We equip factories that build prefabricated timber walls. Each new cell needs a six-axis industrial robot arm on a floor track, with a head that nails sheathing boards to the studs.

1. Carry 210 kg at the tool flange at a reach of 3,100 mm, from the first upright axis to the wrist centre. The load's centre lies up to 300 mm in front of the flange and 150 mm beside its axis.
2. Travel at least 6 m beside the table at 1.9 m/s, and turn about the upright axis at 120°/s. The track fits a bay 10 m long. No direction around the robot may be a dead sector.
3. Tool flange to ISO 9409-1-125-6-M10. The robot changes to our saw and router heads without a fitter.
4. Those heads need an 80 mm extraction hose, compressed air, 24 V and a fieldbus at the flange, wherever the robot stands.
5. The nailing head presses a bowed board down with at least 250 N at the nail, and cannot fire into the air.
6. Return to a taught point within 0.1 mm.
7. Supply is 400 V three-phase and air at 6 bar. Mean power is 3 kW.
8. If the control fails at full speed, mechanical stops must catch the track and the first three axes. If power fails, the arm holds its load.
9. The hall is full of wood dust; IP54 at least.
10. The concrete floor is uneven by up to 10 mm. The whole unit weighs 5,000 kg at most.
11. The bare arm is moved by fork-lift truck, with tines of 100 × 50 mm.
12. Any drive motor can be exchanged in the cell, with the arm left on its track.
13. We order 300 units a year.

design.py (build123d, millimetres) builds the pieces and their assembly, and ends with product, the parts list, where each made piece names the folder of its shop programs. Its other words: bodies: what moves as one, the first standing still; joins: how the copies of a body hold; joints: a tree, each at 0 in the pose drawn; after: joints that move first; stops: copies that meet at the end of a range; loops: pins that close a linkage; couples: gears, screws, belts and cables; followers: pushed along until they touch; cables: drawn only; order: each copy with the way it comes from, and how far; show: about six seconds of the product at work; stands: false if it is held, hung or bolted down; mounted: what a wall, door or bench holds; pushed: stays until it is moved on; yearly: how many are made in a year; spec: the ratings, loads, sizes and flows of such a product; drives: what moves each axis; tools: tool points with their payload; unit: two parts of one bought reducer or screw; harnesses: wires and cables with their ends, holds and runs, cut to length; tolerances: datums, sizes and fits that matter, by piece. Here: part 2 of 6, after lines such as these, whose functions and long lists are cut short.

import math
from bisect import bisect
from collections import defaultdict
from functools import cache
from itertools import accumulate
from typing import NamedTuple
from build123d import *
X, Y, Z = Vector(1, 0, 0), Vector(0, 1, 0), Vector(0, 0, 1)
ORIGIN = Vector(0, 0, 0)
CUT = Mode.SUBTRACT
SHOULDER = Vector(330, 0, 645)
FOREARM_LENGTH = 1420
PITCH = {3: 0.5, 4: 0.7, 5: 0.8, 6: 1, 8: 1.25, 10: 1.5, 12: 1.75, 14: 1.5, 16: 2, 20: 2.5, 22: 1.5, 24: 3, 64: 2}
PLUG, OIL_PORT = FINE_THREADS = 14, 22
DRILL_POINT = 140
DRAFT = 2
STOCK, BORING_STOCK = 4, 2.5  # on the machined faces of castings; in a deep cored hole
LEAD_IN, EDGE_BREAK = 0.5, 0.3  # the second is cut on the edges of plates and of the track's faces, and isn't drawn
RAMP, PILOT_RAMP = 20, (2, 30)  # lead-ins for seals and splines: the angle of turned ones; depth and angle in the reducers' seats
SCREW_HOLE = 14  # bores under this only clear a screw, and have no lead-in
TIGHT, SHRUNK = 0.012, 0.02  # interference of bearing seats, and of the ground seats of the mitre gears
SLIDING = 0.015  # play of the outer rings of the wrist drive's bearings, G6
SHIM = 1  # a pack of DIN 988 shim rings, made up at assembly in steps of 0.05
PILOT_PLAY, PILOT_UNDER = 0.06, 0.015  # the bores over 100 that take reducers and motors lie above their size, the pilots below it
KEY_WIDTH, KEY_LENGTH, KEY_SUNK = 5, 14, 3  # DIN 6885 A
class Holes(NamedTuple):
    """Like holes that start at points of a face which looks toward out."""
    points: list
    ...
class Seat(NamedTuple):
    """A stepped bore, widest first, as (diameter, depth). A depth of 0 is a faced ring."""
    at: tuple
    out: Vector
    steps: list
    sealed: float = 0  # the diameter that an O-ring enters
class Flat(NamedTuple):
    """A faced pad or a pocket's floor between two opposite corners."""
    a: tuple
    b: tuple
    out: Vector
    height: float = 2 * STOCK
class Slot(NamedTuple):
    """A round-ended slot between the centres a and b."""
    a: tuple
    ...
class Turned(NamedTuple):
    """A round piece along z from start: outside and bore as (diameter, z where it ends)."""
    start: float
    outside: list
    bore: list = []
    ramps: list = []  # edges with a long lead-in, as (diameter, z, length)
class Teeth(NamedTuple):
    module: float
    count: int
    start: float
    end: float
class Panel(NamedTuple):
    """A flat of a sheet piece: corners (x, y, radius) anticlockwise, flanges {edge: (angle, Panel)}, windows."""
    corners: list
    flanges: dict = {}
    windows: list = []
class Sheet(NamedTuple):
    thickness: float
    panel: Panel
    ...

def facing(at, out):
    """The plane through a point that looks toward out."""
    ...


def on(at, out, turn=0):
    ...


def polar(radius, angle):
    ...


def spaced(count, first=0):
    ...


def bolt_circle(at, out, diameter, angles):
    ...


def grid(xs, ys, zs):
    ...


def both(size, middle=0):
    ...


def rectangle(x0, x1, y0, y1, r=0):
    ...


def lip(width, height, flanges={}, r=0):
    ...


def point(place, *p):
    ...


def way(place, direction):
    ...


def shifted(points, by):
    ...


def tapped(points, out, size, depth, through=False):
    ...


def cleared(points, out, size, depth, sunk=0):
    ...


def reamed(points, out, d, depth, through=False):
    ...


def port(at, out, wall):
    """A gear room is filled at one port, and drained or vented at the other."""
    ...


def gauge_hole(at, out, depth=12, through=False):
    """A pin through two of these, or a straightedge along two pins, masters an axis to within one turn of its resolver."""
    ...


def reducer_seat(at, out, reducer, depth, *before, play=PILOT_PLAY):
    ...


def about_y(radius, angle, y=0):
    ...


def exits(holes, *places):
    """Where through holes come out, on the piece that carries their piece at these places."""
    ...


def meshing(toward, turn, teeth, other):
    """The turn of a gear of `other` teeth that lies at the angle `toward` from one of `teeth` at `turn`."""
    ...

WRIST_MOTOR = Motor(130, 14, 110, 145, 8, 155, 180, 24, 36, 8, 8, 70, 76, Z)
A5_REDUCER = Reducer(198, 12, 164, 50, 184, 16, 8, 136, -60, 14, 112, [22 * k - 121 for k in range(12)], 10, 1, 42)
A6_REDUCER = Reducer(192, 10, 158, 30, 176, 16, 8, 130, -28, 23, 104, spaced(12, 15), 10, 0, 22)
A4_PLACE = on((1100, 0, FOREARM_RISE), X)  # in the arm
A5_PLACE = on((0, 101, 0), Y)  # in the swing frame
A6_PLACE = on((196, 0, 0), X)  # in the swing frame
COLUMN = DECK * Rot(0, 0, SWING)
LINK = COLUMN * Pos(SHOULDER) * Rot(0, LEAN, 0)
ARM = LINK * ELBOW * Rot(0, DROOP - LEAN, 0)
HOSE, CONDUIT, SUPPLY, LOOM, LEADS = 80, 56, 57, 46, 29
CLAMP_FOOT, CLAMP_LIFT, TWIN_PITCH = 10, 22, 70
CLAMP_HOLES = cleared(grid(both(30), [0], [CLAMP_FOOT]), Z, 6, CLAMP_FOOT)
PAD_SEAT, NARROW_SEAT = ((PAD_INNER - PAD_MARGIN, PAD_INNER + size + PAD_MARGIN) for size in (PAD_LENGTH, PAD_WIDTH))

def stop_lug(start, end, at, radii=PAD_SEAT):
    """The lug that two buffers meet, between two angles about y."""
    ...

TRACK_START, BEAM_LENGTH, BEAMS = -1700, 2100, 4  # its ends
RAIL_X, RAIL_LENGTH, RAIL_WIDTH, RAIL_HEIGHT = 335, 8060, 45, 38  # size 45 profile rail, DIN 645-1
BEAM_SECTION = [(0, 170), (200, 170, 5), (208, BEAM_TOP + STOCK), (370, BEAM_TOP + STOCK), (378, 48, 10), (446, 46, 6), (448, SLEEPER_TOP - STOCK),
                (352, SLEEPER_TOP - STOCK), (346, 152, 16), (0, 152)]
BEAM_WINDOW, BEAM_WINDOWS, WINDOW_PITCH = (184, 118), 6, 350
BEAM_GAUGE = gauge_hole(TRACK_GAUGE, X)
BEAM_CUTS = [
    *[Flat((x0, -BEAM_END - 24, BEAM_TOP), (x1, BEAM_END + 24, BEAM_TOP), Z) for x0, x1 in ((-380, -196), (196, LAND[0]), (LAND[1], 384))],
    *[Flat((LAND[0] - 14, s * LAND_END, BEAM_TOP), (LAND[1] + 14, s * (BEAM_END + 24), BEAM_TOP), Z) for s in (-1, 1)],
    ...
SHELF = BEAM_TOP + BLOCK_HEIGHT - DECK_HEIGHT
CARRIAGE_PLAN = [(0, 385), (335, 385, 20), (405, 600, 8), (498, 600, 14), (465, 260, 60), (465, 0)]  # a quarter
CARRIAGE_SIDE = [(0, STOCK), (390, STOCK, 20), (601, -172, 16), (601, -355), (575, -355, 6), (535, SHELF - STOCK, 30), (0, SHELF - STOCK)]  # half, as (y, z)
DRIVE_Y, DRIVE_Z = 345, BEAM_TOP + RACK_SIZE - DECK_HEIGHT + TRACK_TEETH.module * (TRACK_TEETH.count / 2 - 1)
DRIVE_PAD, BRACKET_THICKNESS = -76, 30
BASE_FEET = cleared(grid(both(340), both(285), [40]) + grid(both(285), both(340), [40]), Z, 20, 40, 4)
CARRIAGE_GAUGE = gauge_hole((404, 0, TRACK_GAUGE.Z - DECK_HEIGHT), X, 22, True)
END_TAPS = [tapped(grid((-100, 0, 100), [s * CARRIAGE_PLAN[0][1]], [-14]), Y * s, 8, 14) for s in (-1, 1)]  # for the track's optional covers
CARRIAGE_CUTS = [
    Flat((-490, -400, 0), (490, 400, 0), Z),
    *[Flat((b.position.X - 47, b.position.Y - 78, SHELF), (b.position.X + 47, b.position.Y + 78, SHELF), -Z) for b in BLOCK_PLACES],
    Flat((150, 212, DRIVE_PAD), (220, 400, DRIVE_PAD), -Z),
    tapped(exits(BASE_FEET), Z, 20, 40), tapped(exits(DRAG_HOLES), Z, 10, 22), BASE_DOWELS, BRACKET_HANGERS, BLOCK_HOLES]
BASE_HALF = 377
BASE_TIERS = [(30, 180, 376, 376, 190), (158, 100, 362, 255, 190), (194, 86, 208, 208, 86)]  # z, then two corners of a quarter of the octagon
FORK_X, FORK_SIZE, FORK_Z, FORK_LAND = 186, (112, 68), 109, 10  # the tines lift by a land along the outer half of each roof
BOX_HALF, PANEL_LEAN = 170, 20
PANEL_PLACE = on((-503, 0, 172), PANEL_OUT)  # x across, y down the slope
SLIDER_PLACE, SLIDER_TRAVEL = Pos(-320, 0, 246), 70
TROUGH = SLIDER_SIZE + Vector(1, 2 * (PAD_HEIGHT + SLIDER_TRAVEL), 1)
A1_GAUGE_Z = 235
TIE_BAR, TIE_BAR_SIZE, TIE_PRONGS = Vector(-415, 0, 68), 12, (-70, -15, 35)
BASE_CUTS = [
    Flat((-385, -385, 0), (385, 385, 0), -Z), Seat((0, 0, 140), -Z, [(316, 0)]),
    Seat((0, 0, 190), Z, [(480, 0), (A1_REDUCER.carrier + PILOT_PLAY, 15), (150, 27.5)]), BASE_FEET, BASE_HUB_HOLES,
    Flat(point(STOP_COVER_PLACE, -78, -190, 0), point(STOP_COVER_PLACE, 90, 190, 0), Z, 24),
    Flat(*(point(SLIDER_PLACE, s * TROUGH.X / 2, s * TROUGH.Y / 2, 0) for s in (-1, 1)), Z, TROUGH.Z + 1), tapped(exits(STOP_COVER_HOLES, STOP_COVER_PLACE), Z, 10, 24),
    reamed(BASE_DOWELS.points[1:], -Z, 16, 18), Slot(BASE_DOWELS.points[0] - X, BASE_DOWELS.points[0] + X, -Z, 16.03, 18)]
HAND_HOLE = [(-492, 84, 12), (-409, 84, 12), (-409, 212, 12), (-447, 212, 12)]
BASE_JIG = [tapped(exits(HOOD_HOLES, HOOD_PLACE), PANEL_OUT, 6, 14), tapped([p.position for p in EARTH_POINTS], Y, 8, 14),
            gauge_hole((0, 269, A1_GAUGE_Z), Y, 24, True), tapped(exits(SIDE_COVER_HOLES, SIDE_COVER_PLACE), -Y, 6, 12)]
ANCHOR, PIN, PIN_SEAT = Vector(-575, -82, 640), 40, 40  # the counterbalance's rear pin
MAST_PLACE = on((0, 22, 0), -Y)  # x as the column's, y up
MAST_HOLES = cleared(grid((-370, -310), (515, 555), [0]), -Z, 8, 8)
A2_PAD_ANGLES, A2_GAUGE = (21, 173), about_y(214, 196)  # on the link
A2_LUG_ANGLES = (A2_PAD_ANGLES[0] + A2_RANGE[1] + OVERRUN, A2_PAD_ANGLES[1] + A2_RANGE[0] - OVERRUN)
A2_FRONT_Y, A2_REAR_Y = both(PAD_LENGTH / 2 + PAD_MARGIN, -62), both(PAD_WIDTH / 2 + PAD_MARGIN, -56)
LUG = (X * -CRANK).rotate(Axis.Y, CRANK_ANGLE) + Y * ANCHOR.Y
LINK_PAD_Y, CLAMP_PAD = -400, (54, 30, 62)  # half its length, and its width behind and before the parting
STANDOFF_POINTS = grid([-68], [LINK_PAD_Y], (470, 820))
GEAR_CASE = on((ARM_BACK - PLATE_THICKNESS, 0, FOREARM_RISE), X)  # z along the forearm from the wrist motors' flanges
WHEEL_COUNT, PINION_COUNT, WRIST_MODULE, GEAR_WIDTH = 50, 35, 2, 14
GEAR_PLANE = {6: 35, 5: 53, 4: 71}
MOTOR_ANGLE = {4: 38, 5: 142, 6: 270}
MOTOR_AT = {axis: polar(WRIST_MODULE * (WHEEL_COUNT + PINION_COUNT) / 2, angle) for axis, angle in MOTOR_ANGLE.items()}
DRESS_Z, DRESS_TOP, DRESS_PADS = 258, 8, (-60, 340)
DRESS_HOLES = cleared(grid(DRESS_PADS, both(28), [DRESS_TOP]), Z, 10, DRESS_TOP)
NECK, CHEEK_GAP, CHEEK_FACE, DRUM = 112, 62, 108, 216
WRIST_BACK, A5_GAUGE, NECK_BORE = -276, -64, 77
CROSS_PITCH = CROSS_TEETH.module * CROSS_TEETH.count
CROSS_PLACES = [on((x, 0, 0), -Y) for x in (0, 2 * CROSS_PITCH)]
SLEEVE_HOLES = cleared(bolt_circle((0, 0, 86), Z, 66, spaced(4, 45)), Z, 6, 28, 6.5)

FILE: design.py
BRIDGE = [(76, 0, 36), (146, -99, 20), (170, -99), (170, 99), (146, 99, 20)]  # as (x, z)
SLEEVE_BOSS = (48, 22)  # radius, height inside the cheek: it shuts in the second sleeve's seat and its screws
COVER_PLACE, COVER_HEIGHT = on((0, -CHEEK_FACE, 0), -Y), 24
COVER_POINTS = [polar(63, a) for a in (90, 150, 210, 270)] + [polar(53, a) + X * 2 * CROSS_PITCH for a in (-90, -35, 35, 90)] + grid([CROSS_PITCH], both(57), [0])
COVER_HOLES = cleared(shifted(COVER_POINTS, Z * COVER_HEIGHT), Z, 5, COVER_HEIGHT, 13)
SWING_CUTS = [
    reducer_seat(A5_PLACE.position, Y, A5_REDUCER, 52, (230, 0)), tapped(exits(A5_REDUCER.holes, A5_PLACE), Y, 8, 18),
    reducer_seat(A6_PLACE.position, X, A6_REDUCER, 31, (214, 0)), tapped(exits(A6_REDUCER.holes, A6_PLACE), X, 8, 17),
    Flat((-84, -CHEEK_FACE, -84), (194, -CHEEK_FACE, 84), -Y),
    Seat((0, -CHEEK_FACE, 0), -Y, [(104, 22), (100, 43), (90, 47)]),
    Seat((CROSS_PITCH, -CHEEK_FACE, 0), -Y, [(76, 22), (14, 28)]), tapped([Vector(CROSS_PITCH, -80, 0)], -Y, 6, 11),
    Seat((2 * CROSS_PITCH, -CHEEK_FACE, 0), -Y, [(82, 50), (54, 74)]), tapped(exits(SLEEVE_HOLES, CROSS_PLACES[1]), -Y, 6, 10),
    tapped(exits(COVER_HOLES, COVER_PLACE), -Y, 5, 11), gauge_hole((A5_GAUGE, -CHEEK_FACE, 0), -Y, CHEEK_FACE - CHEEK_GAP, True)]
SWING_PORTS = [port((118, 0, 60 * side), about_y(1, 180 + 35 * side), 11) for side in (1, -1)]
SWING_JIG = [*SWING_PORTS, gauge_hole((186, 0, 100), Z, 10)]
COVER_PORTS = [port((x, 0, COVER_HEIGHT), Z, 7) for x in (-24, 2 * CROSS_PITCH + 24)]

# ---------------------------------------------------------------- Wrist drive lines
# Each bearing is pressed on its shaft by its inner ring, and its outer ring slides into its seat; only the idler's is tight in both.
BEARINGS = {"6003": (17, 35, 10), "6903": (17, 30, 7), "6803": (17, 26, 5), "6904": (20, 37, 9), "6007": (35, 62, 14), "6807": (35, 47, 7), "6908": (40, 62, 12),
            "6811": (55, 72, 9), "6912": (60, 85, 13), "6816": (80, 100, 10)}
SEALED_BEARINGS = ("6003", "6803", "6816")  # the others run in the oil
SHAFT_SEALS = {"A4 wheel seal": (55, 70, 8), "A5 wheel seal": (35, 45, 7), "A6 wheel seal": (20, 30, 7), "A5 shaft seal": (35, 62, 7), "A6 shaft seal": (20, 28, 6)}
SHIMS = {"Wheel shim": (25, 35), "Cartridge shim": (80, 100), "Mitre shim": (35, 45)}
SPLINE_COUNT, SPLINE_MODULE = {4: 50, 5: 33, 6: 15}, 1
SPLINE_RELIEF, SPLINE_LENGTH, SPLINE_NOSE = 12, 20, 6


def spline(axis, shoulder):
    return Teeth(SPLINE_MODULE, SPLINE_COUNT[axis], shoulder + SPLINE_RELIEF, shoulder + SPLINE_RELIEF + SPLINE_LENGTH)


def splined(axis, start, outside, bore=[], ramps=[]):
    """A round piece that goes on past its last step with a relief, a spline and a pilot nose."""
    teeth = spline(axis, outside[-1][1])
    tip, core, end = SPLINE_MODULE * (teeth.count + 1.9), SPLINE_MODULE * (teeth.count - 2.7), teeth.end + SPLINE_NOSE
    return Turned(start, outside + [(core, teeth.start), (tip, teeth.end), (core, end)], bore, ramps + [(core, end, 2)])


def spline_of(axis, piece):
    return spline(axis, piece.outside[-4][1])


WHEEL_TIP, PINION_TIP = (WRIST_MODULE * (count + 2) for count in (WHEEL_COUNT, PINION_COUNT))
# A4's wheel runs on two bearings in the arm, A5's on two in A4's, and A6's between A5's and the motor plate; a shim there leaves the three 0.2 of end play.
WHEELS = {6: splined(6, 20, [(17 + TIGHT, 30), (21, 35), (WHEEL_TIP, 49), (24, 53), (20 + TIGHT, 62), (19.95, 116)], ramps=[(19.95, 116, 2)]),
          5: splined(5, 53, [(WHEEL_TIP, 67), (45, 71), (40 + TIGHT, 83), (38, 112), (35 + TIGHT, 119), (34.95, 132)], [(37 + SLIDING, 62), (30, 70), (24, 170)]),
          4: splined(4, 71, [(WHEEL_TIP, 85), (66, 89), (60 + TIGHT, 102), (59, 113), (55 + TIGHT, 122), (54.95, 134)],
                     [(62 + SLIDING, 83), (49, 110), (47 + SLIDING, 120), (45, 127), (42, 172)], [(54.95, 134, 2)])}
WHEEL_TEETH = {axis: Teeth(WRIST_MODULE, WHEEL_COUNT, z, z + GEAR_WIDTH) for axis, z in GEAR_PLANE.items()}
PINION_TEETH = {axis: Teeth(WRIST_MODULE, PINION_COUNT, z, z + GEAR_WIDTH) for axis, z in GEAR_PLANE.items()}
PINIONS = {axis: Turned(7, [(44, z), (PINION_TIP, z + GEAR_WIDTH)], [(24, 36), (9, 46), (15, z + GEAR_WIDTH)]) for axis, z in GEAR_PLANE.items()}
PINION_RUN_OUT = Holes([Vector(22, 0, 29)], X, 10, 12)
PINION_KEYWAY = (WRIST_MOTOR.shaft, WRIST_MOTOR.key, PINIONS[4].start, PINION_RUN_OUT.points[0].Z)  # DIN 6885, 8 x 7
PINION_PLACES = {axis: Pos(at) * Rot(0, 0, meshing(MOTOR_ANGLE[axis], 0, WHEEL_COUNT, PINION_COUNT)) for axis, at in MOTOR_AT.items()}
A5_SHAFT = splined(5, 33, [(40 + SHRUNK, 52), (45, 58), (35 + TIGHT, 72), (34, 241), (35 + TIGHT, 255), (34.95, 266), (34.9, 442)],
                   [(30 + SLIDING + SHRUNK / 2, 45), (28, 52), (23, 475), (26 + SLIDING, 480)])  # the mitre pinion closes the first seat by half of its own fit
A6_SHAFT = splined(6, 17, [(15 + SHRUNK, 36), (17 + TIGHT, 45), (19.95, 56), (20, 475), (17 + TIGHT, 480)], ramps=[(20, 475, 1.5)])
A4_INPUT_SHAFT = splined(4, -20, [(69.96, 10.05), (79.9, 19.95), (69.96, 82)], [(42, 120)], [(69.96, 82, 4)])  # z runs back from the reducer's seat
A5_INPUT_SHAFT = Turned(32, [(35 + SHRUNK, 52 + SHIM), (41.96, 81.05), (51.9, 90.95), (41.96, 111)])
A6_INPUT_SHAFT = Turned(17, [(15 + SHRUNK, 36), (21.96, 61.05), (29.9, 65.95), (21.96, 91)])
# Each tube has a hardened spline hub welded on either end, in a length jig, and floats between the shoulders as the arm warms.
# The slenderest, A6's, first whirls above 3,800 rpm and turns at 3,000, so none needs a steady.
TUBES = {4: (55, 2), 5: (40, 2), 6: (30, 1.5)}  # diameter, wall
HUB_TEETH, HUB_DEPTH, HUB_LENGTH, HUB_FLOAT = 32, 64, 72, 0.7
HUB_BORE = {axis: SPLINE_MODULE * (count - 1.8) for axis, count in SPLINE_COUNT.items()}
HUBS = {axis: Turned(0, outside, [(HUB_BORE[axis], HUB_TEETH), *bore], [(HUB_BORE[axis], 0, 3)]) for axis, outside, bore in (
    (4, [(60, HUB_LENGTH)], [(53, HUB_DEPTH), (55.1, HUB_LENGTH)]), (5, [(40, 60), (45, HUB_LENGTH)], [(36, HUB_DEPTH), (40.1, HUB_LENGTH)]),
    (6, [(22, 58), (30, HUB_DEPTH), (26.9, HUB_LENGTH)], [(18, HUB_LENGTH)]))}
LINE_END = {4: A4_PLACE.position.X - A4_INPUT_SHAFT.outside[-4][1], 5: FOREARM_LENGTH - A5_SHAFT.outside[-4][1], 6: FOREARM_LENGTH - A6_SHAFT.outside[-4][1]}
HUB_PLACES = {axis: [Pos(0, 0, wheel.outside[-4][1] + HUB_FLOAT), on(Z * (LINE_END[axis] - GEAR_CASE.position.X - HUB_FLOAT), -Z)] for axis, wheel in WHEELS.items()}
TUBE_START = {axis: rear.position.Z + HUB_DEPTH for axis, (rear, _) in HUB_PLACES.items()}
TUBE_LENGTH = {axis: front.position.Z - HUB_DEPTH - TUBE_START[axis] for axis, (_, front) in HUB_PLACES.items()}


def keyseat(d, middle):
    reach = (KEY_LENGTH - KEY_WIDTH) / 2
    return Slot((d / 2, 0, middle - reach), (d / 2, 0, middle + reach), X, KEY_WIDTH, KEY_SUNK)


LARGE_KEY, SMALL_KEY, CROSS_KEY = keyseat(40, 42), keyseat(15, 26), keyseat(15, 99)  # the gears are shrunk or pressed on; their keys only back that up
A5_INPUT_KEY = keyseat(35, 42)
CROSS_SHAFT = Turned(17, [(15 + SHRUNK, 36), (17 + TIGHT, 86), (21, 90), (15 + SHRUNK, 109.5)])
CROSS_TAP = tapped([Z * CROSS_SHAFT.outside[-1][1]], Z, 6, 14)
CROSS_GEAR = Turned(90, [(64, 104), (28, 110)], [(15, 110)])
CROSS_KEYWAY = (15, KEY_WIDTH, 90, 110)
IDLER = Turned(90, [(64, 104)], [(30, 92), (35 - TIGHT, 104)])
IDLER_POST = Turned(80, [(13.98, 92), (17 + TIGHT, 102), (21, 105)], [(6.6, 105)])
LARGE_MITRE = dict(count=36, width=10, bore=35, hub=50, back=52)  # module 2
HOLLOW_MITRE = LARGE_MITRE | dict(bore=40, hub=56)
SMALL_MITRE = dict(count=24, width=8, bore=15, hub=24, back=36)
CROSS_TURN = 180 / SMALL_MITRE["count"]
A5_INPUT_TURN = 180 / LARGE_MITRE["count"]
CAP_PLACE = A5_PLACE * Pos(0, 0, A5_REDUCER.thickness)
CAP_OUTSIDE = [(DRUM / 2, -11), (DRUM / 2, 22, 30), (78, 56, 40), (0, 56)]  # as (radius, height)
CAP_BORE = [(A5_REDUCER.flange + 0.2, 0), (150, 34)]
CAP_HOLES = cleared(shifted(A5_REDUCER.holes.points, Z * (56 - A5_REDUCER.thickness)), Z, 8, 56, 33)
CAP_PORTS = [port((x, 0, 56), Z, 22) for x in both(52)]
FLANGE_THICKNESS, FLANGE_RECESS = 25, 80
# The flange's web is closed: it shuts the bore of A6's carrier, which is open to the oil
TOOL_FLANGE = Turned(-FLANGE_THICKNESS, [(160, 0)], [(A6_REDUCER.carrier + PILOT_PLAY, -21), (0, -8), (FLANGE_RECESS, 0)])  # ISO 9409-1-125-6-M10
FLANGE_TAPS = tapped(bolt_circle(ORIGIN, Z, 125, spaced(6, 30)), Z, 10, 15)
FLANGE_PIN = reamed([X * 62.5], Z, 10, 12)
FLANGE_GAUGE = gauge_hole((-80, 0, -FLANGE_THICKNESS / 2), -X, 10)
FLANGE_HOLES = cleared(bolt_circle(ORIGIN, Z, A6_REDUCER.hub_circle, A6_REDUCER.hub_angles), Z, 10, 21, 11)

# ---------------------------------------------------------------- Counterbalance: an oil cylinder along z from its rear pin, on a bladder accumulator
EYE_WIDTH, EYE_REACH, EYE_OFFSET = 28, 55, 22  # GE 40
REAR_PIN = point(COLUMN, ANCHOR - Y * EYE_OFFSET)
FRONT_PIN = point(LINK, LUG - Y * EYE_OFFSET)
BALANCER = Plane(REAR_PIN, x_dir=way(COLUMN, Y), z_dir=FRONT_PIN - REAR_PIN).location
BALANCER_ROD = BALANCER * Pos(0, 0, (FRONT_PIN - REAR_PIN).length - EYE_REACH)
BARREL_END = 575
BARREL = Turned(100, [(112, BARREL_END)], [(80, BARREL_END)], [(80, 100, 4), (80, BARREL_END, 4)])
BARREL_CAP = Turned(EYE_REACH, [(112, 100), (79.95, 104)])
GLAND_PLACE = Pos(0, 0, BARREL_END)
GLAND = Turned(-37, [(62, -19), (79.9, -14), (74.5, -9.2), (79.95, 0), (112, 16)],  # the guide bush keeps the rod seal in; a groove takes the wiper
               [(50, -4), (40.3, 6), (48, 12), (44, 16)], [(50, -37, 3)])
ROD_BAR, ROD_LENGTH = 40, 457
PISTON_ROD = Turned(-ROD_LENGTH, [(ROD_BAR - 0.05, 0)], ramps=[(ROD_BAR, 0, 3), (ROD_BAR, -ROD_LENGTH, 3)])
# The rod's ground end centres the piston in a socket with an O-ring, and the screw clamps it steel on steel. The piston's seal never crosses the port.
PISTON_PLACE = Pos(0, 0, -ROD_LENGTH)
PISTON = Turned(-32, [(79.4, -29), (77, -19), (79.6, -14), (70, -4), (79.4, 15)], [(26, -12), (17, 0), (ROD_BAR, 6), (44.6, 10.2), (ROD_BAR, 15)])
BARREL_CAP_HOLES = cleared(bolt_circle((0, 0, EYE_REACH), Z, 96, spaced(8, 22.5)), -Z, 8, 45, 20)
GLAND_HOLES = cleared(bolt_circle((0, 0, 16), Z, 96, spaced(8, 22.5)), Z, 8, 16)
BREATHER = Vector(0, -32, EYE_REACH)
BARREL_CAP_CUTS = [BARREL_CAP_HOLES, tapped([Z * EYE_REACH], -Z, 24, 36), Holes([BREATHER], -Z, 6, 49), tapped([BREATHER], -Z, 10, 10)]
PORT_FACE = Vector(0, 53, BARREL_END - 30)
BOTTLE, BOTTLE_RADIUS = Y * 120, 57
BANJO_EYE, PORT_WASHER = 88, 2  # the bottle's neck is a banjo eye: it is lined up in its clip first, then clamped between two sealing washers
BANJO_GRIP = BANJO_EYE + 2 * PORT_WASHER
PORT_TAP = Holes([PORT_FACE + Y * 3], Y, OIL_PORT, 19, thread=True, sink=(32, 3))
BARREL_CUTS = [tapped(exits(BARREL_CAP_HOLES), -Z, 8, 19), tapped(exits(GLAND_HOLES, GLAND_PLACE), Z, 8, 19)]
PISTON_ROD_CUTS = [tapped([ORIGIN], Z, 24, 36), tapped([Z * PISTON_ROD.start], -Z, 16, 32)]
PIVOT_PIN = Turned(-PIN_SEAT, [(PIN - 0.04, 36.2), (48, 44)], [(13.5, 28), (20, 44)])
PIN_SPACER = Turned(0, [(48, 7.8)], [(PIN + 0.2, 7.8)])
PIN_PLACES = [COLUMN * on(ANCHOR, -Y), LINK * on(LUG, -Y)]

# ---------------------------------------------------------------- Mast behind the column, with the resolver box
BOX_SIZE, BOX_WALL = (70, 105, 90), 6
BOX_PLACE = on((-470, 590, 0), -Z)  # on the mast
BOX_FEET = cleared(grid(both(25), both(88), [10]), Z, 6, 10, 2)
LID_HOLES = cleared(grid(both(59), both(94), [3]), Z, 4, 3)
BOX_LID = Sheet(3, Panel(rectangle(-70, 70, -105, 105, 12)), [LID_HOLES])
BOARD_SIZE, BOARD_Z = (100, 150, 1.6), 16
BOARD_HOLES = Holes(grid(both(45), both(70), [BOARD_SIZE[2]]), Z, 3.2, BOARD_SIZE[2])
BOARD_PLUGS = {number: (-30, y) for number, y in enumerate((36, 18, -4, -22, -40, -58, 53), 1)}  # A1 to A6, data
GROMMET_HOLE, GROMMET_PLACES = 32, [on((BOX_SIZE[0], y, 68), X) for y in both(40)]
BOX_CUTS = [Flat((-78, -113, 0), (78, 113, 0), -Z), Flat((-78, -113, BOX_SIZE[2]), (78, 113, BOX_SIZE[2]), Z),
            *[Seat((p.X, p.Y, BOARD_Z), Z, [(22, 0)]) for p in BOARD_HOLES.points], BOX_FEET,
            tapped(exits(BOARD_HOLES, Pos(0, 0, BOARD_Z)), Z, 3, BOARD_Z, True), tapped(exits(LID_HOLES, Pos(0, 0, BOX_SIZE[2])), Z, 4, 12),
            Holes([p.position for p in GROMMET_PLACES], X, GROMMET_HOLE, BOX_WALL)]
# The extraction pipe lies along the mast, cranks over to A1's axis and rises on it into a swivel, so that A1 neither stretches nor twists the hose
ELBOW_TOP, ELBOW_LEVEL, ELBOW_RADIUS, ELBOW_END, ELBOW_CRANK, PIPE_WALL = 1060, 860, 160, -620, 15, 3
ELBOW_Y = MAST_PLACE.position.Y + CLAMP_LIFT + HOSE / 2
ELBOW_PATH = [Z * ELBOW_TOP, Z * ELBOW_LEVEL, Vector(-ELBOW_Y / math.tan(math.radians(ELBOW_CRANK)), ELBOW_Y, ELBOW_LEVEL), Vector(ELBOW_END, ELBOW_Y, ELBOW_LEVEL)]
SWIVEL_HEIGHT, SWIVEL_RACE, PIPE_BORE = 60, 104, HOSE - 2 * PIPE_WALL  # z = 0 on the pipe's end
SWIVEL_HOUSING = Turned(-35, [(96, -8), (130, 20)], [(HOSE, 0), (PIPE_BORE, 3), (SWIVEL_RACE, 15), (HOSE + 0.2, 20)])
SWIVEL_SPIGOT = Turned(3.05, [(SWIVEL_RACE - 0.1, 14.95), (HOSE, SWIVEL_HEIGHT)], [(PIPE_BORE, SWIVEL_HEIGHT)])
SWIVEL_LOCK = cleared([Vector(60, 12, -23)], Y, 6, 12)
SWIVEL_TAP = tapped(exits(SWIVEL_LOCK), Y, 6, 12, True)
MAST_CLAMPS = {"pipe front": on((-380, ELBOW_LEVEL, 0), -Z), "pipe rear": on((-500, ELBOW_LEVEL, 0), -Z), "loom": on((10, 735, 0), -Z, 90)}
MAST = Sheet(8, Panel([(-545, 480, 10), (-285, 480, 10), (-285, 690, 20), (45, 690, 10), (45, 780, 10), (-285, 780, 20), (-332, 885, 10), (-545, 885, 10)]),
             [MAST_HOLES, tapped(exits(CLAMP_HOLES, *MAST_CLAMPS.values()), -Z, 6, 8, True), tapped(exits(BOX_FEET, BOX_PLACE), -Z, 6, 8, True)])

# ---------------------------------------------------------------- Dress pack on the link arm
SPACER = Turned(0, [(22, 70)], [(9, 70)])
PROFILE, PROFILE_SPAN, PIPE_SPAN = 40, (300, 950), (385, 905)
PROFILE_SECTION = [tuple(Vector(x, y).rotate(Axis.Z, a))[:2] for a in spaced(4) for x, y in ((20, -18), (20, -4), (16, -4), (16, 4), (20, 4), (20, 18))]
PROFILE_PLACE = Pos(STANDOFF_POINTS[0].X, LINK_PAD_Y - 70 - PROFILE / 2, 0)
PIPE_CLAMPS = [on((0, -PROFILE / 2, z), -Y, 90) for z in (545, 745)]
PROFILE_HOLES = cleared([Vector(0, -PROFILE / 2, p.Z) for p in STANDOFF_POINTS], -Y, 8, PROFILE)
PROFILE_CUTS = [PROFILE_HOLES, tapped(exits(CLAMP_HOLES, *PIPE_CLAMPS), -Y, 6, 20)]
PIPE_PLACE = PROFILE_PLACE * Pos(0, -(PROFILE + HOSE) / 2 - CLAMP_LIFT, 0)

# ---------------------------------------------------------------- Dress pack on the arm: z = 0 on its pads
DRESS = ARM * Pos(0, 0, DRESS_Z)
DRESS_CLAMPS = {"arm conduit": on((610, -200, DRESS_TOP), Z, 32), "tool conduit": on((570, -200, 0), -Z, -32), "loom": on((40, 215, DRESS_TOP), Z, 180),
                "wrist conduit": on((620, 264, DRESS_TOP), Z, 180), "guide": on((620, 104, DRESS_TOP), Z),
                "loop": on((90, 370, DRESS_TOP), Z, 190), "tail": on((-400, 262, DRESS_TOP), Z, 205)}
RETRACTOR_PLACE = Pos(70, 100, DRESS_TOP) * Rot(0, 0, 15)  # it draws the wrist's conduit back into a loop under the cowl, 350 of reserve
RETRACTOR_HOLES = cleared(grid([0], both(52), [6]), Z, 6, 6)
COWL_HEIGHT = 112
COWL_PLACE = Pos(540, 180, DRESS_TOP + COWL_HEIGHT)
COWL_HOLES = cleared(grid(both(90), both(146), [2 - COWL_HEIGHT]), Z, 6, 2)
COWL_WALL = lip(240, COWL_HEIGHT - 8, {2: (90, lip(240, 24, r=5))})
COWL = Sheet(2, Panel(rectangle(-120, 120, -124, 124), {0: (-90, COWL_WALL), 2: (-90, COWL_WALL)}), [COWL_HOLES])
WALL_PLACE = on((0, -50, 0), -Y)  # x as the arm's, y up
VALVE_HOLES = cleared(grid(both(120), [0], [12]), Z, 6, 12)
JUNCTION_HOLES = cleared(grid(both(88), [0], [6]), Z, 6, 6)
REEL_TAPS = tapped(grid((40, 80), [35], [0]), -Z, 8, 16)
BEACON_HOLES = cleared(grid(both(28), [0], [6]), Z, 6, 6)
GUIDE_SIZE = (70, 116)
GUIDE_HOLES = cleared(grid(both(48), both(35), [10]), Z, 6, 10)
WALL_SHEET, WALL_TOP = 6, 252
WALL_UNITS = {"valves": Pos(-140, 180, WALL_SHEET), "junction": Pos(435, 170, WALL_SHEET), "reel": Pos(-450, 115, WALL_SHEET), "guide": on((650, 180, 0), -Z),
              "beacon": on((-290, WALL_TOP, 55), Y), "clamp": on((290, WALL_TOP, 58), Y, -70)}
WALL_FEET = cleared(grid((0, 130, 210), [DRESS_TOP + WALL_SHEET], [-40]), Y, 8, WALL_SHEET)
WALL_REEL_HOLES = cleared([point(WALL_UNITS["reel"], p) - Z * WALL_SHEET for p in REEL_TAPS.points], -Z, 8, WALL_SHEET)
WALL = Sheet(WALL_SHEET, Panel([(-30, 23), (240, 23), (260, 120, 20), (715, 120, 10), (715, 236, 10), (345, 225), (335, 237), (-340, 237), (-350, 225),
                                (-440, 190, 10), (-440, 120, 10), (-60, 120, 20)],
                               {0: (-90, lip(270, 50, r=6)), 6: (90, lip(675, 90, r=6))}),
             [WALL_FEET, WALL_REEL_HOLES, *(tapped(exits(holes, WALL_UNITS[unit]), way(WALL_UNITS[unit], Z), 6, WALL_SHEET, True) for unit, holes in (
                 ("valves", VALVE_HOLES), ("junction", JUNCTION_HOLES), ("guide", GUIDE_HOLES), ("beacon", BEACON_HOLES), ("clamp", CLAMP_HOLES)))])
DRESS_PLATE = Sheet(DRESS_TOP, Panel([(-90, -60, 10), (400, -60, 20), (515, -225, 20), (575, -250, 20), (670, -190, 20),
                                      (670, 345, 10), (120, 420, 30), (-455, 290, 20), (-440, 205, 20), (-90, 280, 30)],
                                     windows=[rectangle(130, 380, 60, 300, 30)]),
                    [DRESS_HOLES, tapped(exits(WALL_FEET, WALL_PLACE), Z, 8, DRESS_TOP, True),
                     tapped([Vector(p.X, p.Y, DRESS_TOP) for p in exits(CLAMP_HOLES, *DRESS_CLAMPS.values()) + exits(COWL_HOLES, COWL_PLACE)
                             + exits(RETRACTOR_HOLES, RETRACTOR_PLACE)], Z, 6, DRESS_TOP, True)])
COLLAR_PLACE = A4_PLACE * Rot(0, 0, 28)
COLLAR_REACH = 182
COLLAR_HOLES = cleared(grid([22], both(136), [22]), X, 6, 21.5, 7)
COLLAR_TAPS = tapped(shifted(exits(COLLAR_HOLES), -X), X, 6, 21.5, True)
WEAR_RINGS = [((921, 100, 372), (1, 0.55, -0.38)), ((1053, 185, 305), (1, 0.55, -0.52)), ((1239, 255, 205), (1, 0.15, -0.6))]
ROPE_RING = ((-100, 15, 438), X)  # where the reel pulls the hose back

# ---------------------------------------------------------------- Nailing head: z = 0 at the flange
CHANGER = (160, 45, 85)  # diameter, depth of the robot's half, of both
CHANGER_HOLES = cleared(bolt_circle((0, 0, -45), Z, 125, spaced(6, 30)), -Z, 10, 45, 22)
TOP_PLATE_Z, HEAD_PLATE_Z, FOOT_Z, PLATE = -100, -350, -755, 15
TOP_PLATE_HOLES = cleared(bolt_circle(ORIGIN, Z, 125, spaced(6)), -Z, 10, PLATE)
CHANGER_TAPS = tapped(exits(TOP_PLATE_HOLES, Pos(0, 0, TOP_PLATE_Z)), -Z, 10, 24)
POST = Turned(0, [(30, TOP_PLATE_Z - HEAD_PLATE_Z - PLATE)])
POST_CUTS = [tapped([ORIGIN], -Z, 10, 24), tapped([Z * POST.outside[0][1]], Z, 10, 24)]
POST_POINTS = grid(both(78), both(72), [0])
POST_HEAD_HOLES, POST_FOOT_HOLES = cleared(shifted(POST_POINTS, Z * PLATE), Z, 10, PLATE), cleared(POST_POINTS, -Z, 10, PLATE)
# Hose and conduit end on the robot's half of the changer, so that the head comes away; bus and air cross in a pair of media modules.
CHANGER_FLAT, STANDOFF_Z, MODULE = 74, -26, (35, 120)
HOLDER_SIDES = [on(out * CHANGER_FLAT, out) for out in (-Y, X)]
HOLDER_HOLES = cleared(grid(both(18), [STANDOFF_Z], [6]), Z, 8, 6)
HOLDER_CLAMPS = [on((40, 25, 6), Z, 48), on((40, 25, 0), -Z, -90)]
HOLDER = Sheet(6, Panel([(-31, -38, 8), (31, -38, 8), (74, 10, 10), (74, 72, 10), (14, 72, 10), (-31, -5, 10)]),
               [HOLDER_HOLES, tapped([Vector(p.X, p.Y, 6) for p in exits(CLAMP_HOLES, *HOLDER_CLAMPS)], Z, 6, 6, True)])
HOLDER_SEATS = [side * Pos(0, 0, SPACER.outside[0][1]) for side in HOLDER_SIDES]
HOLDER_TAPS = [tapped(exits(HOLDER_HOLES, side), way(side, Z), 8, 16) for side in HOLDER_SIDES]
REGULATOR_PLACE = on((150, 55, PLATE), Z, 90)
REGULATOR_HOLES = cleared(grid(both(18), [22], [6]), Z, 6, 6)
TOP_PLATE = Sheet(PLATE, Panel(rectangle(-100, 145, -145, 95, 12)), [
    TOP_PLATE_HOLES, POST_HEAD_HOLES, tapped(exits(REGULATOR_HOLES, REGULATOR_PLACE), Z, 6, PLATE, True)])
FRAME_HEIGHT = HEAD_PLATE_Z - FOOT_Z - 10
FRAME_PLACES = [on((0, y + 6, 0), -Y) for y in both(98)]  # hanging from the head plate
FRAME_TOP, FRAME_FOOT = tapped(grid((-40, 30, 110), [0], [6]), Y, 6, 15), tapped(grid((-10, 45), [-FRAME_HEIGHT], [6]), -Y, 6, 15)
SIDE_FRAME = Sheet(12, Panel([(-30, -FRAME_HEIGHT), (65, -FRAME_HEIGHT), (75, -150, 30), (130, -90, 20), (130, 0), (-60, 0), (-60, -130, 20), (10, -255, 20)],
                             windows=[[(-35, -135, 8), (48, -270, 8), (52, -135, 8)], [(-2, -368, 8), (46, -368, 8), (40, -272, 8)],
                                      rectangle(-38, 20, -105, -30, 10), rectangle(42, 100, -85, -30, 10)]), [FRAME_TOP, FRAME_FOOT])
FOOT_HOLES = cleared([point(f, p) + Z * FRAME_HEIGHT for f in FRAME_PLACES for p in FRAME_FOOT.points], -Z, 6, 10, 6.5)
# The foot is a skid that the controller keeps at the board's face, so that a bowed board can't rise into the head; the nailer's own shoe clamps it at each nail.
FOOT = Sheet(10, Panel(rectangle(-175, 100, -125, 125, 15), windows=[rectangle(-90, 70, -70, 70, 15)]), [FOOT_HOLES])
SLIDE_PLATE_PLACE = on((-185, -25, 0), -Y)
SLIDE_PLACE, SLIDE_STROKE = Pos(-45, -10, PLATE), 70
SLIDE_HOLES = cleared(grid(both(20), (-25, -135), [50]), Z, 8, 50, 12)
SLIDE_PLATE_TOP = tapped(grid((-80, 0, 70), [0], [PLATE / 2]), Y, 6, 15)
SLIDE_PLATE = Sheet(PLATE, Panel([(-105, -230, 10), (10, -230, 10), (10, -350, 10), (105, -330, 10), (105, 0), (-105, 0)], windows=[rectangle(35, 80, -190, -50, 15)]),
                    [SLIDE_PLATE_TOP, tapped(exits(SLIDE_HOLES, SLIDE_PLACE), Z, 8, PLATE, True), Holes(grid((35, 88), [-295], [PLATE]), Z, 10, PLATE)])
YOKE_Y = -245

YOKE_HOLES = cleared(grid(both(25), [YOKE_Y + 14], [66]), Y, 8, 14)
NAILER_TAPS = tapped(exits(YOKE_HOLES), Y, 8, 20)
# A sprung shoe shrouds the nose. The feed presses it on the board with 290 N, down to 20 below the foot, and the nailer fires only once it is pushed right in.
NOSE, SHOE_TRAVEL = Vector(0, YOKE_Y - 170, 44), 8
GUARD_PLACE = on((0, -128, 0), -Y)  # in front of the feed; x as the head's, y up
GUARD_HOLES = cleared(grid((-198, -156), [PLATE + 4], [-68]), Y, 6, 4)
GUARD = Sheet(4, Panel([(-210, -388, 8), (-134, -388), (-134, -376), (-134, -16), (-134, 0), (-144, 0), (-144, 9), (-210, 9), (-210, -198, 6), (-246, -198, 6), (-246, -40, 6),
                        (-262, -40, 6), (-262, -216, 8), (-210, -216, 6)], {2: (-90, lip(360, 28, r=6)), 6: (-90, lip(66, 72, r=6))},
                       [rectangle(-184, -152, low, high, 6) for low, high in ((-330, -228), (-214, -124), (-110, -24))]), [GUARD_HOLES])
HEAD_VALVES_PLACE = Pos(-20, 0, PLATE)
VISOR_PLACE = Pos(165, -10, PLATE)
VISOR_HOLES = cleared(grid([-25], both(45), [3]), Z, 6, 3)
VISOR = Sheet(3, Panel([(-40, -70, 5), (10, -70), (10, 70), (-40, 70, 5)], {1: (-65, lip(140, 140, {2: (-65, lip(140, 70, r=6))}))}), [VISOR_HOLES])
SENSOR_PLACE = on((140, -10, 0), -Z, 90)
SENSOR_HOLES = cleared(grid(both(62), [0], [6]), Z, 6, 6)
HEAD_PLATE_HOLES = cleared([point(f, p) + Z * PLATE for f, taps in ((FRAME_PLACES[0], FRAME_TOP), (FRAME_PLACES[1], FRAME_TOP), (SLIDE_PLATE_PLACE, SLIDE_PLATE_TOP))
                            for p in taps.points], Z, 6, PLATE, 7)
HEAD_PLATE = Sheet(PLATE, Panel([(-290, -70, 10), (-120, -70, 20), (-100, -115, 10), (165, -115, 10), (165, 115, 10), (-100, 115, 20), (-290, 10, 10)]), [
    POST_FOOT_HOLES, HEAD_PLATE_HOLES, tapped(exits(VALVE_HOLES, HEAD_VALVES_PLACE) + exits(VISOR_HOLES, VISOR_PLACE) + exits(GUARD_HOLES, GUARD_PLACE), Z, 6, PLATE, True),
    tapped(exits(SENSOR_HOLES, SENSOR_PLACE), -Z, 6, PLATE, True)])


# ================================================================ Features, for use inside BuildPart
def rounded(corners):
    """A closed outline as (start, middle, end) of each corner's arc; a sharp corner has no middle."""
    flat, arcs = [Vector(c[0], c[1]) for c in corners], []
    for k, corner in enumerate(corners):
        here, r = flat[k], corner[2] if len(corner) > 2 else 0
        if not r:
            arcs.append((here, None, here))
            continue
        back, ahead = (flat[k - 1] - here).normalized(), (flat[(k + 1) % len(flat)] - here).normalized()
        half = math.acos(back.dot(ahead)) / 2
        leg = r / math.tan(half)
        arcs.append((here + back * leg, here + (back + ahead).normalized() * (r / math.sin(half) - r), here + ahead * leg))
    return arcs


def outline(corners):
    arcs, edges = rounded(corners), []
    for (start, middle, end), (following, _, _) in zip(arcs, arcs[1:] + arcs[:1]):
        if middle is not None:
            edges.append(Edge.make_three_point_arc(start, middle, end))
        if (following - end).length > 1e-6:
            edges.append(Edge.make_line(end, following))
    return Face(Wire(edges))


def whole(half):
    """An outline that is symmetric about x = 0, from the half that starts and ends there."""
    return half[1:-1] + [(-c[0], *c[1:]) for c in half[-2:0:-1]]


def slab(corners, start, end, out=Z, mode=Mode.ADD):
    """An outline drawn as (x, y), (x, z) or (y, z), extruded along Z, Y or X from start to end."""
    plane = facing(out * start, -Y if out == Y else out)
    extrude(plane * outline(corners), end - start, dir=out, mode=mode)


def block(x0, x1, y0, y1, z0, z1, r=0, mode=Mode.ADD):
    box = Solid.make_box(x1 - x0, y1 - y0, z1 - z0, Plane((x0, y0, z0)))
    add(box.fillet(r, box.edges()) if r else box, mode=mode)


def rod(d, start, end, at=ORIGIN, out=Z, mode=Mode.ADD):
    add(Solid.make_cylinder(d / 2, end - start, facing(Vector(at) + out * start, out)), mode=mode)


def revolved(profile):
    return Solid.revolve(Plane.XZ * outline(profile), 360, Axis.Z)


def spun(profile, at=ORIGIN, out=Z, mode=Mode.ADD, seam=0):
    """A profile of (radius, height, corner radius) turned about out."""
    add(on(at, out, seam) * revolved(profile), mode=mode)


def pad(at, out, pull, half, back, front, depth):
    """An oval cast pad across the parting, with its machining stock, drafted down into the wall."""
    plane = Plane(at, x_dir=out, z_dir=pull)
    add(Solid.make_loft([plane * cross_section(h, -half - grow, half + grow, -back - grow, front + grow, 2) for h, grow in ((STOCK, 0), (-depth, depth / 5))], True))


def hole_profile(h):
    sink_d, sunk = h.sink
    profile = [(0, 1), (sink_d / 2, 1), (sink_d / 2, -sunk), (h.d / 2, -sunk)] if sunk else [(0, 0), (h.d / 2, 0)]
    if h.through:
        return profile + [(h.d / 2, -h.depth), (0, -h.depth)]
    core, end = (h.d - PITCH[h.d], h.depth + 2 * PITCH[h.d]) if h.thread else (h.d, h.depth)
    tip = end + core / 2 / math.tan(math.radians(DRILL_POINT / 2))
    return profile + [(h.d / 2, -h.depth), (core / 2, -h.depth), (core / 2, -end), (0, -tip)]


def seat_profile(seat, above=40):
    profile, top = [(0, above)], above
    for d, depth in seat.steps:
        deep, angle = PILOT_RAMP if d == seat.sealed else (LEAD_IN, 45)
        profile += [(d / 2, top)] if top == above else [(d / 2 + deep * math.tan(math.radians(angle)), top), (d / 2, top - deep)]
        profile.append((d / 2, top := -depth))
    return profile + [(0, top)]


def cutters(cut):
    """The solids that a faced pad, a seat, a slot or a set of holes takes away."""
    if isinstance(cut, Holes):
        drill = revolved(hole_profile(cut))
        return [on(p, cut.out) * drill for p in cut.points]
    if isinstance(cut, Seat):
        return [on(cut.at, cut.out, 7) * revolved(seat_profile(cut))]
    if isinstance(cut, Flat):
        plane = facing(cut.a, cut.out)
        far = plane.to_local_coords(Vector(cut.b))
        return [Solid.extrude(plane * outline(rectangle(0, far.X, 0, far.Y, 10)), cut.out * cut.height)]
    run, r = Vector(cut.b) - Vector(cut.a), cut.width / 2
    return [Solid.extrude(Plane(cut.a, x_dir=run, z_dir=cut.out) * outline(rectangle(-r, run.length + r, -r, r, r)), cut.out * -cut.depth)]


def machine(*cuts):
    for kind in (Flat, Seat, Slot, Holes):
        if solids := [solid for cut in cuts if isinstance(cut, kind) for solid in cutters(cut)]:
            add(solids, mode=CUT)


def stepped(start, steps, side, ramps=()):
    """The (radius, z) line of an outside (side 1) or a bore (-1), with a lead-in on every edge that stands proud."""
    line = []
    for k, (d, end) in enumerate(steps):
        for z, other, inward in ((start, k - 1, 1), (end, k + 1, -1)):
            rise = side * (d - steps[other][0]) / 2 if 0 <= other < len(steps) else LEAD_IN
            edge = min(LEAD_IN, rise) if side > 0 or d > SCREW_HOLE else 0
            edge, run = next(((length * math.tan(math.radians(RAMP)), length) for size, at, length in ramps if at == z and abs(size - d) < 0.5), (edge, edge))
            line += [(d / 2 - side * edge, z), (d / 2, z + inward * run)][::inward] if edge > 0 else [(d / 2, z)]
        start = end
    return line


def turn(piece):
    bore = piece.bore or [(0, piece.outside[-1][1])]
    spun(stepped(piece.start, piece.outside, 1, piece.ramps) + stepped(piece.start, bore, -1, piece.ramps)[::-1])


def flank(module, count):
    """(radius, half the tooth's angle) from the root to past the tip of a 20 degree involute, with 0.05 modules of backlash."""
    pitch, involute = module * count / 2, lambda a: math.tan(a) - a
    base, root = pitch * math.cos(math.radians(20)), pitch - 1.25 * module
    half = lambda r: math.degrees((math.pi / 2 - 0.05) / count + involute(math.radians(20)) - involute(math.acos(min(base / r, 1))))
    return [(root, half(root) + 6 / count), *((r, half(r)) for r in (max(base, pitch - module), pitch, pitch + 1.02 * module))]


def tooth_wire(left, right, *between):
    """A tooth or a gap from the four points of each flank."""
    tips = [left[3], *between, right[3]]
    return Wire([*(Edge.make_line(side[0], side[1]) for side in (left, right)), *(Edge.make_three_point_arc(*side[1:]) for side in (left, right)),
                 Edge.make_line(left[0], right[0]), *(Edge.make_line(a, b) for a, b in zip(tips, tips[1:]))])


def cut_teeth(blank, teeth):
    """Spur teeth; one of them points along x."""
    points, angles = flank(teeth.module, teeth.count), spaced(teeth.count)
    (root, half), beyond = points[0], points[3][0] + teeth.module
    profile = Face(tooth_wire([polar(r, -a) for r, a in points], [polar(r, a) for r, a in points], X * beyond))
    rim = Face(Wire.make_circle(beyond), [Wire.make_polygon([polar(root, a) for angle in angles for a in both(half, angle)])])
    profile, rim = (Solid.extrude(Pos(0, 0, teeth.start) * face, Z * (teeth.end - teeth.start)) for face in (profile, rim))
    tooth = blank & profile
    add(rim, mode=CUT)
    add([Rot(0, 0, angle) * tooth.solid() for angle in angles])


def keyway_top(bore, width):
    return bore / 2 + (2.3 if width <= 5 else 3.3)  # DIN 6885


def keyway(bore, width, start, end):
    block(0, keyway_top(bore, width), -width / 2, width / 2, start, end, mode=CUT)


def hinge(panel, edge):
    """Place and width of a flange's root: x along the edge, y away from the panel."""
    a, b = (Vector(*panel.corners[k % len(panel.corners)][:2]) for k in (edge, edge + 1))
    return Plane(b, x_dir=a - b, z_dir=Z).location, (a - b).length


def fold(sheet, panel=None, place=Pos()):
    """A sheet piece: each flat, its bends, and last the holes."""
    flat, t = panel or sheet.panel, sheet.thickness
    face = Face(outline(flat.corners).outer_wire(), [outline(w).outer_wire() for w in flat.windows])
    extrude(place * face, t, dir=way(place, Z))
    for edge, (angle, flange) in flat.flanges.items():
        root, width = hinge(flat, edge)
        centre = t + sheet.radius if angle > 0 else -sheet.radius
        add(place * root * Solid.revolve(Plane.XZ * outline(rectangle(0, width, 0, t)), abs(angle), Axis(Z * centre, X * angle)))
        fold(sheet, flange, place * root * Pos(0, 0, centre) * Rot(angle, 0, 0) * Pos(0, 0, -centre))
    if panel is None:
        machine(*sheet.holes)


def cross_section(x, y0, y1, z0, z1, fullness):
    """A superellipse across X whose halves lean in from the parting, z = 0, by the draft."""
    y, half, edges = (y0 + y1) / 2, (y1 - y0) / 2, []
    for high in (z1, z0):
        lean, turns = math.tan(math.radians(DRAFT)) * abs(high), [k * math.pi / 400 for k in range(401)]
        rise = [math.sin(t) ** (2 / fullness) if 0 < k < 400 else 0 for k, t in enumerate(turns)]
        fine = [Vector(x, y + (half - lean * r) * math.copysign(abs(math.cos(t)) ** (2 / fullness), math.cos(t)), high * r) for t, r in zip(turns, rise)]
        run = [0, *accumulate((b - a).length for a, b in zip(fine, fine[1:]))]
        spots = [(bisect(run, s := run[-1] * k / 12) - 1, s) for k in range(1, 12)]
        points = [fine[0], *(fine[i] + (fine[i + 1] - fine[i]) * ((s - run[i]) / (run[i + 1] - run[i])) for i, s in spots), fine[-1]]
        ends = [Vector(0, -lean, side * high).normalized() * (run[-1] / 12) for side in (1, -1)]
        edges.append(Edge.make_spline(points, ends, parameters=list(range(13)), scale=False))
    return Wire(edges)


def evened(rows, count=24):
    """Rows at even steps, on curves that pass through the given ones without overshoot."""
    steps = [math.hypot(b[0] - a[0], max(abs(v - u) for u, v in zip(a[1:5], b[1:5]))) for a, b in zip(rows, rows[1:])]
    rates = [[(v - u) / h for u, v in zip(a, b)] for a, b, h in zip(rows, rows[1:], steps)]
    slopes = [rates[0], *([2 * p * q / (p + q) if p * q > 0 else 0 for p, q in zip(a, b)] for a, b in zip(rates, rates[1:])), rates[-1]]
    for i in range(count):
        s, k = i * sum(steps) / (count - 1), 0
        while k < len(steps) - 1 and s > steps[k]:
            s, k = s - steps[k], k + 1
        t, h = s / steps[k], steps[k]
        yield [(1 + 2 * t) * (1 - t) ** 2 * a + t * (1 - t) ** 2 * h * p + t * t * (3 - 2 * t) * b + t * t * (t - 1) * h * q
               for a, b, p, q in zip(rows[k], rows[k + 1], slopes[k], slopes[k + 1])]


def sculpt(rows, along, pull):
    """A smooth casting through its rows, with draft to both sides of the parting."""
    plane = Plane(ORIGIN, x_dir=along, z_dir=pull)
    add(Solid.make_loft([plane * cross_section(*row) for row in evened(rows)]))


def inside(rows, wall):
    return [(x, y0 + wall, y1 - wall, z0 + wall, z1 - wall, fullness) for x, y0, y1, z0, z1, fullness in rows]


# ================================================================ Castings: skin, less cored rooms, less machining
def casting(skin, rooms, cuts):
    with BuildPart() as part:
        add(skin)
        add(rooms, mode=CUT)
        machine(*cuts)
    return part.part


def beam_skin():
    with BuildPart() as part:
        slab(whole(BEAM_SECTION), 1 - BEAM_LENGTH / 2, BEAM_LENGTH / 2 - 1, Y)
    return part.part


def beam_rooms():
    with BuildPart() as part:
        for k in range(BEAM_WINDOWS):
            with BuildSketch(Plane((0, WINDOW_PITCH * (k - (BEAM_WINDOWS - 1) / 2), 140))):
                Ellipse(*BEAM_WINDOW)
            extrude(amount=45)
    return part.part


@cache
def make_track_beam():
    return casting(beam_skin(), beam_rooms(), BEAM_CUTS + [BEAM_GAUGE])


def carriage_skin():
    half = CARRIAGE_PLAN[:-1] + [(c[0], -c[1], *c[2:]) for c in CARRIAGE_PLAN[-2::-1]]
    with BuildPart() as part:
        slab(whole(half), -360, 10)
        slab(whole(CARRIAGE_SIDE), -520, 520, X, Mode.INTERSECT)
        fillet([e for e in part.edges() if e.bounding_box().min.Z > -172 and e.bounding_box().size.Y > 1], 10)
        slab(whole([(0, 20), (510, 20), (510, -165), (440, -365), (0, -365)]), -620, 620, Y, Mode.INTERSECT)  # the horns taper to their tips
        for x in both(RAIL_X + 15):
            block(x - 60, x + 60, -545, 545, SHELF - STOCK, SHELF + 30, 3)  # shelves on the guide blocks
            block(x - 62, x + 62, -372, 372, SHELF, -20, 8)
            for y in both(532):
                block(x - 50, x + 58, y - 13, y + 13, SHELF + 10, SHELF + 58, 5)  # lands for the shock absorbers
        ear = CARRIAGE_GAUGE.points[0]
        block(ear.X - CARRIAGE_GAUGE.depth, ear.X, -22, 22, ear.Z - 18, SHELF + 10, 4)
    return part.part


def carriage_rooms():
    with BuildPart() as part:
        block(-405, 405, -265, 175, SHELF + 30, -26, 20)
        for side in (-1, 1):
            block(*both(98, side * 307), 195, 250, SHELF + 32, -28, 12)
            for end in (-1, 1):
                block(*both(117, side * 323), *both(66, end * 298), SHELF + 31, -27, 16)
                pocket = Solid.make_box(62, 175, 200, Plane((-31, 0, 0)))
                add(Pos(side * 415, end * 385, -195) * Rot(0, 0, 90 - 90 * end - side * end * 11) * pocket.fillet(18, pocket.edges()))
                block(*both(20, side * 447), *both(23, end * 555), -212, -172, 12)
        with Locations(*shifted(exits(BASE_FEET), Z * -27)):
            Cylinder(22, 54, mode=CUT)
        block(-289, 289, -700, 700, -400, -200, 6)
        block(-282, 282, -260, 170, -300, -100)
        block(-284, 284, -700, -285, -300, -56, 22)
        block(-254, 254, -700, -290, -200, -46, 9)
        block(-284, 289, 195, 700, -300, DRIVE_PAD - STOCK, 16)  # for the track drive
        block(270, 300, *both(40, DRIVE_Y), -300, DRIVE_Z + 40, 8)  # its pinion's screw runs 12 clear
        block(-254, 160, 205, 700, -200, -28, 16)
        for side in (-1, 1):
            block(*both(45, side * 470), -215, 215, -192, -30, 20)  # sunk side panels
    return part.part


def make_carriage():
    return casting(carriage_skin(), carriage_rooms(), CARRIAGE_CUTS + [CARRIAGE_GAUGE, *END_TAPS])


def octagon(z, x0, y0, x1, y1):
    return Pos(0, 0, z) * outline(whole([(0, -y0), (x0, -y0, 24), (x1, -y1, 60), (x1, y1, 60), (x0, y0, 24), (0, y0)]))


def panel_edge(z, proud):
    """(x, z) on the sloping face of the connection box."""
    at, lean = PANEL_PLACE.position, math.radians(PANEL_LEAN)
    return at.X + (z - at.Z) * math.tan(lean) - proud / math.cos(lean), z


def base_skin():
    with BuildPart() as part:
        slab([panel_edge(20, 0), (-250, 20), (-250, 305, 10), panel_edge(322, 0)], -BOX_HALF, BOX_HALF, Y)
        fillet([e for e in part.edges() if e.center().Z > 308 and abs(e.center().Y) > 100], 8)
        loft([octagon(*tier) for tier in BASE_TIERS], ruled=True)
        slab(rectangle(-BASE_HALF, BASE_HALF, -BASE_HALF, BASE_HALF, 75), -STOCK, 38)
        add(SLIDER_PLACE * Solid.extrude(Pos(0, 0, -18) * outline(rectangle(0, 75, *both(BOX_HALF - 2), 4)), Z * (TROUGH.Z + 18 + STOCK)))  # the trough's front wall
        loft([Pos(0, 0, z) * outline(rectangle(*both(18 + grow), *both(10 + grow, 258), 6)) for z, grow in ((170, 3), (A1_GAUGE_Z + 12, 0))], ruled=True)
    return part.part


def base_rooms():
    with BuildPart() as part:
        loft([octagon(-20, 192, 360, 385, 176), octagon(136, 104, 346, 252, 182)], ruled=True)
        slab(rectangle(-335, 335, -400, 400), -30, 200, mode=Mode.INTERSECT)
        spun(rectangle(166, 225, 120, 162, 10))
        for x, side in zip(both(FORK_X), (-1, 1)):
            slab(rectangle(*both(FORK_SIZE[0] / 2 + 9, x), *both(FORK_SIZE[1] / 2 + 9, FORK_Z), 24), -400, 400, Y, CUT)
            (inner, outer), (low, roof) = both(side * FORK_SIZE[0] / 2, x), both(FORK_SIZE[1] / 2, FORK_Z)
            slab([(inner, low, 16), (outer, low, 16), (outer, roof - FORK_LAND, 6), (x, roof - FORK_LAND, 3), (x, roof, 3), (inner, roof, 16)], -400, 400, Y)
        spun([(0, 0), (165, 0), (165, 135), (71, 135), (71, 175 + STOCK), (161, 175 + STOCK), (161, 220), (0, 220)])
        slab([panel_edge(42, 30), (-266, 42, 10), (-266, 288, 10), panel_edge(302, 30)], -146, 146, Y)
        floor = SLIDER_PLACE.position
        block(*both(90, floor.X), -BOX_HALF, BOX_HALF, floor.Z - 18, 350, 12, CUT)
        block(*both(TROUGH.X / 2 - STOCK, floor.X), *both(TROUGH.Y / 2 - STOCK), floor.Z + STOCK, 350, 8)
        slab(HAND_HOLE, -BOX_HALF - 5, -140, Y)
        block(-400, -100, -125, 125, 30, 132, 14)  # cable way
        block(246, 420, -97, 97, 73, 200, 12, CUT)
        block(258, 420, -85, 85, 85, 220, 12)  # recess at the front
        rod(16, -160, 160, TIE_BAR - Z, Y, CUT)
        for y in TIE_PRONGS:
            rod(TIE_BAR_SIZE, -48, 0, TIE_BAR + Y * y, X, CUT)
    return part.part


def make_base():
    return casting(base_skin(), base_rooms(), BASE_CUTS + BASE_JIG)


def column_lugs(mode):
    """The stop of A2, and the ear that it is mastered by"""
    for radii, (y, _) in ((NARROW_SEAT, A2_FRONT_Y), (PAD_SEAT, A2_REAR_Y)):
        slab(stop_lug(*A2_LUG_ANGLES, SHOULDER, radii), y, 0 if radii == NARROW_SEAT else -24, Y, mode)
    add(Pos(SHOULDER) * Plane(A2_GAUGE, x_dir=A2_GAUGE, z_dir=Y).location * Solid.extrude(Pos(0, 0, -10) * outline(rectangle(-26, 12, -12, 12, 11)), Z * 26), mode=mode)
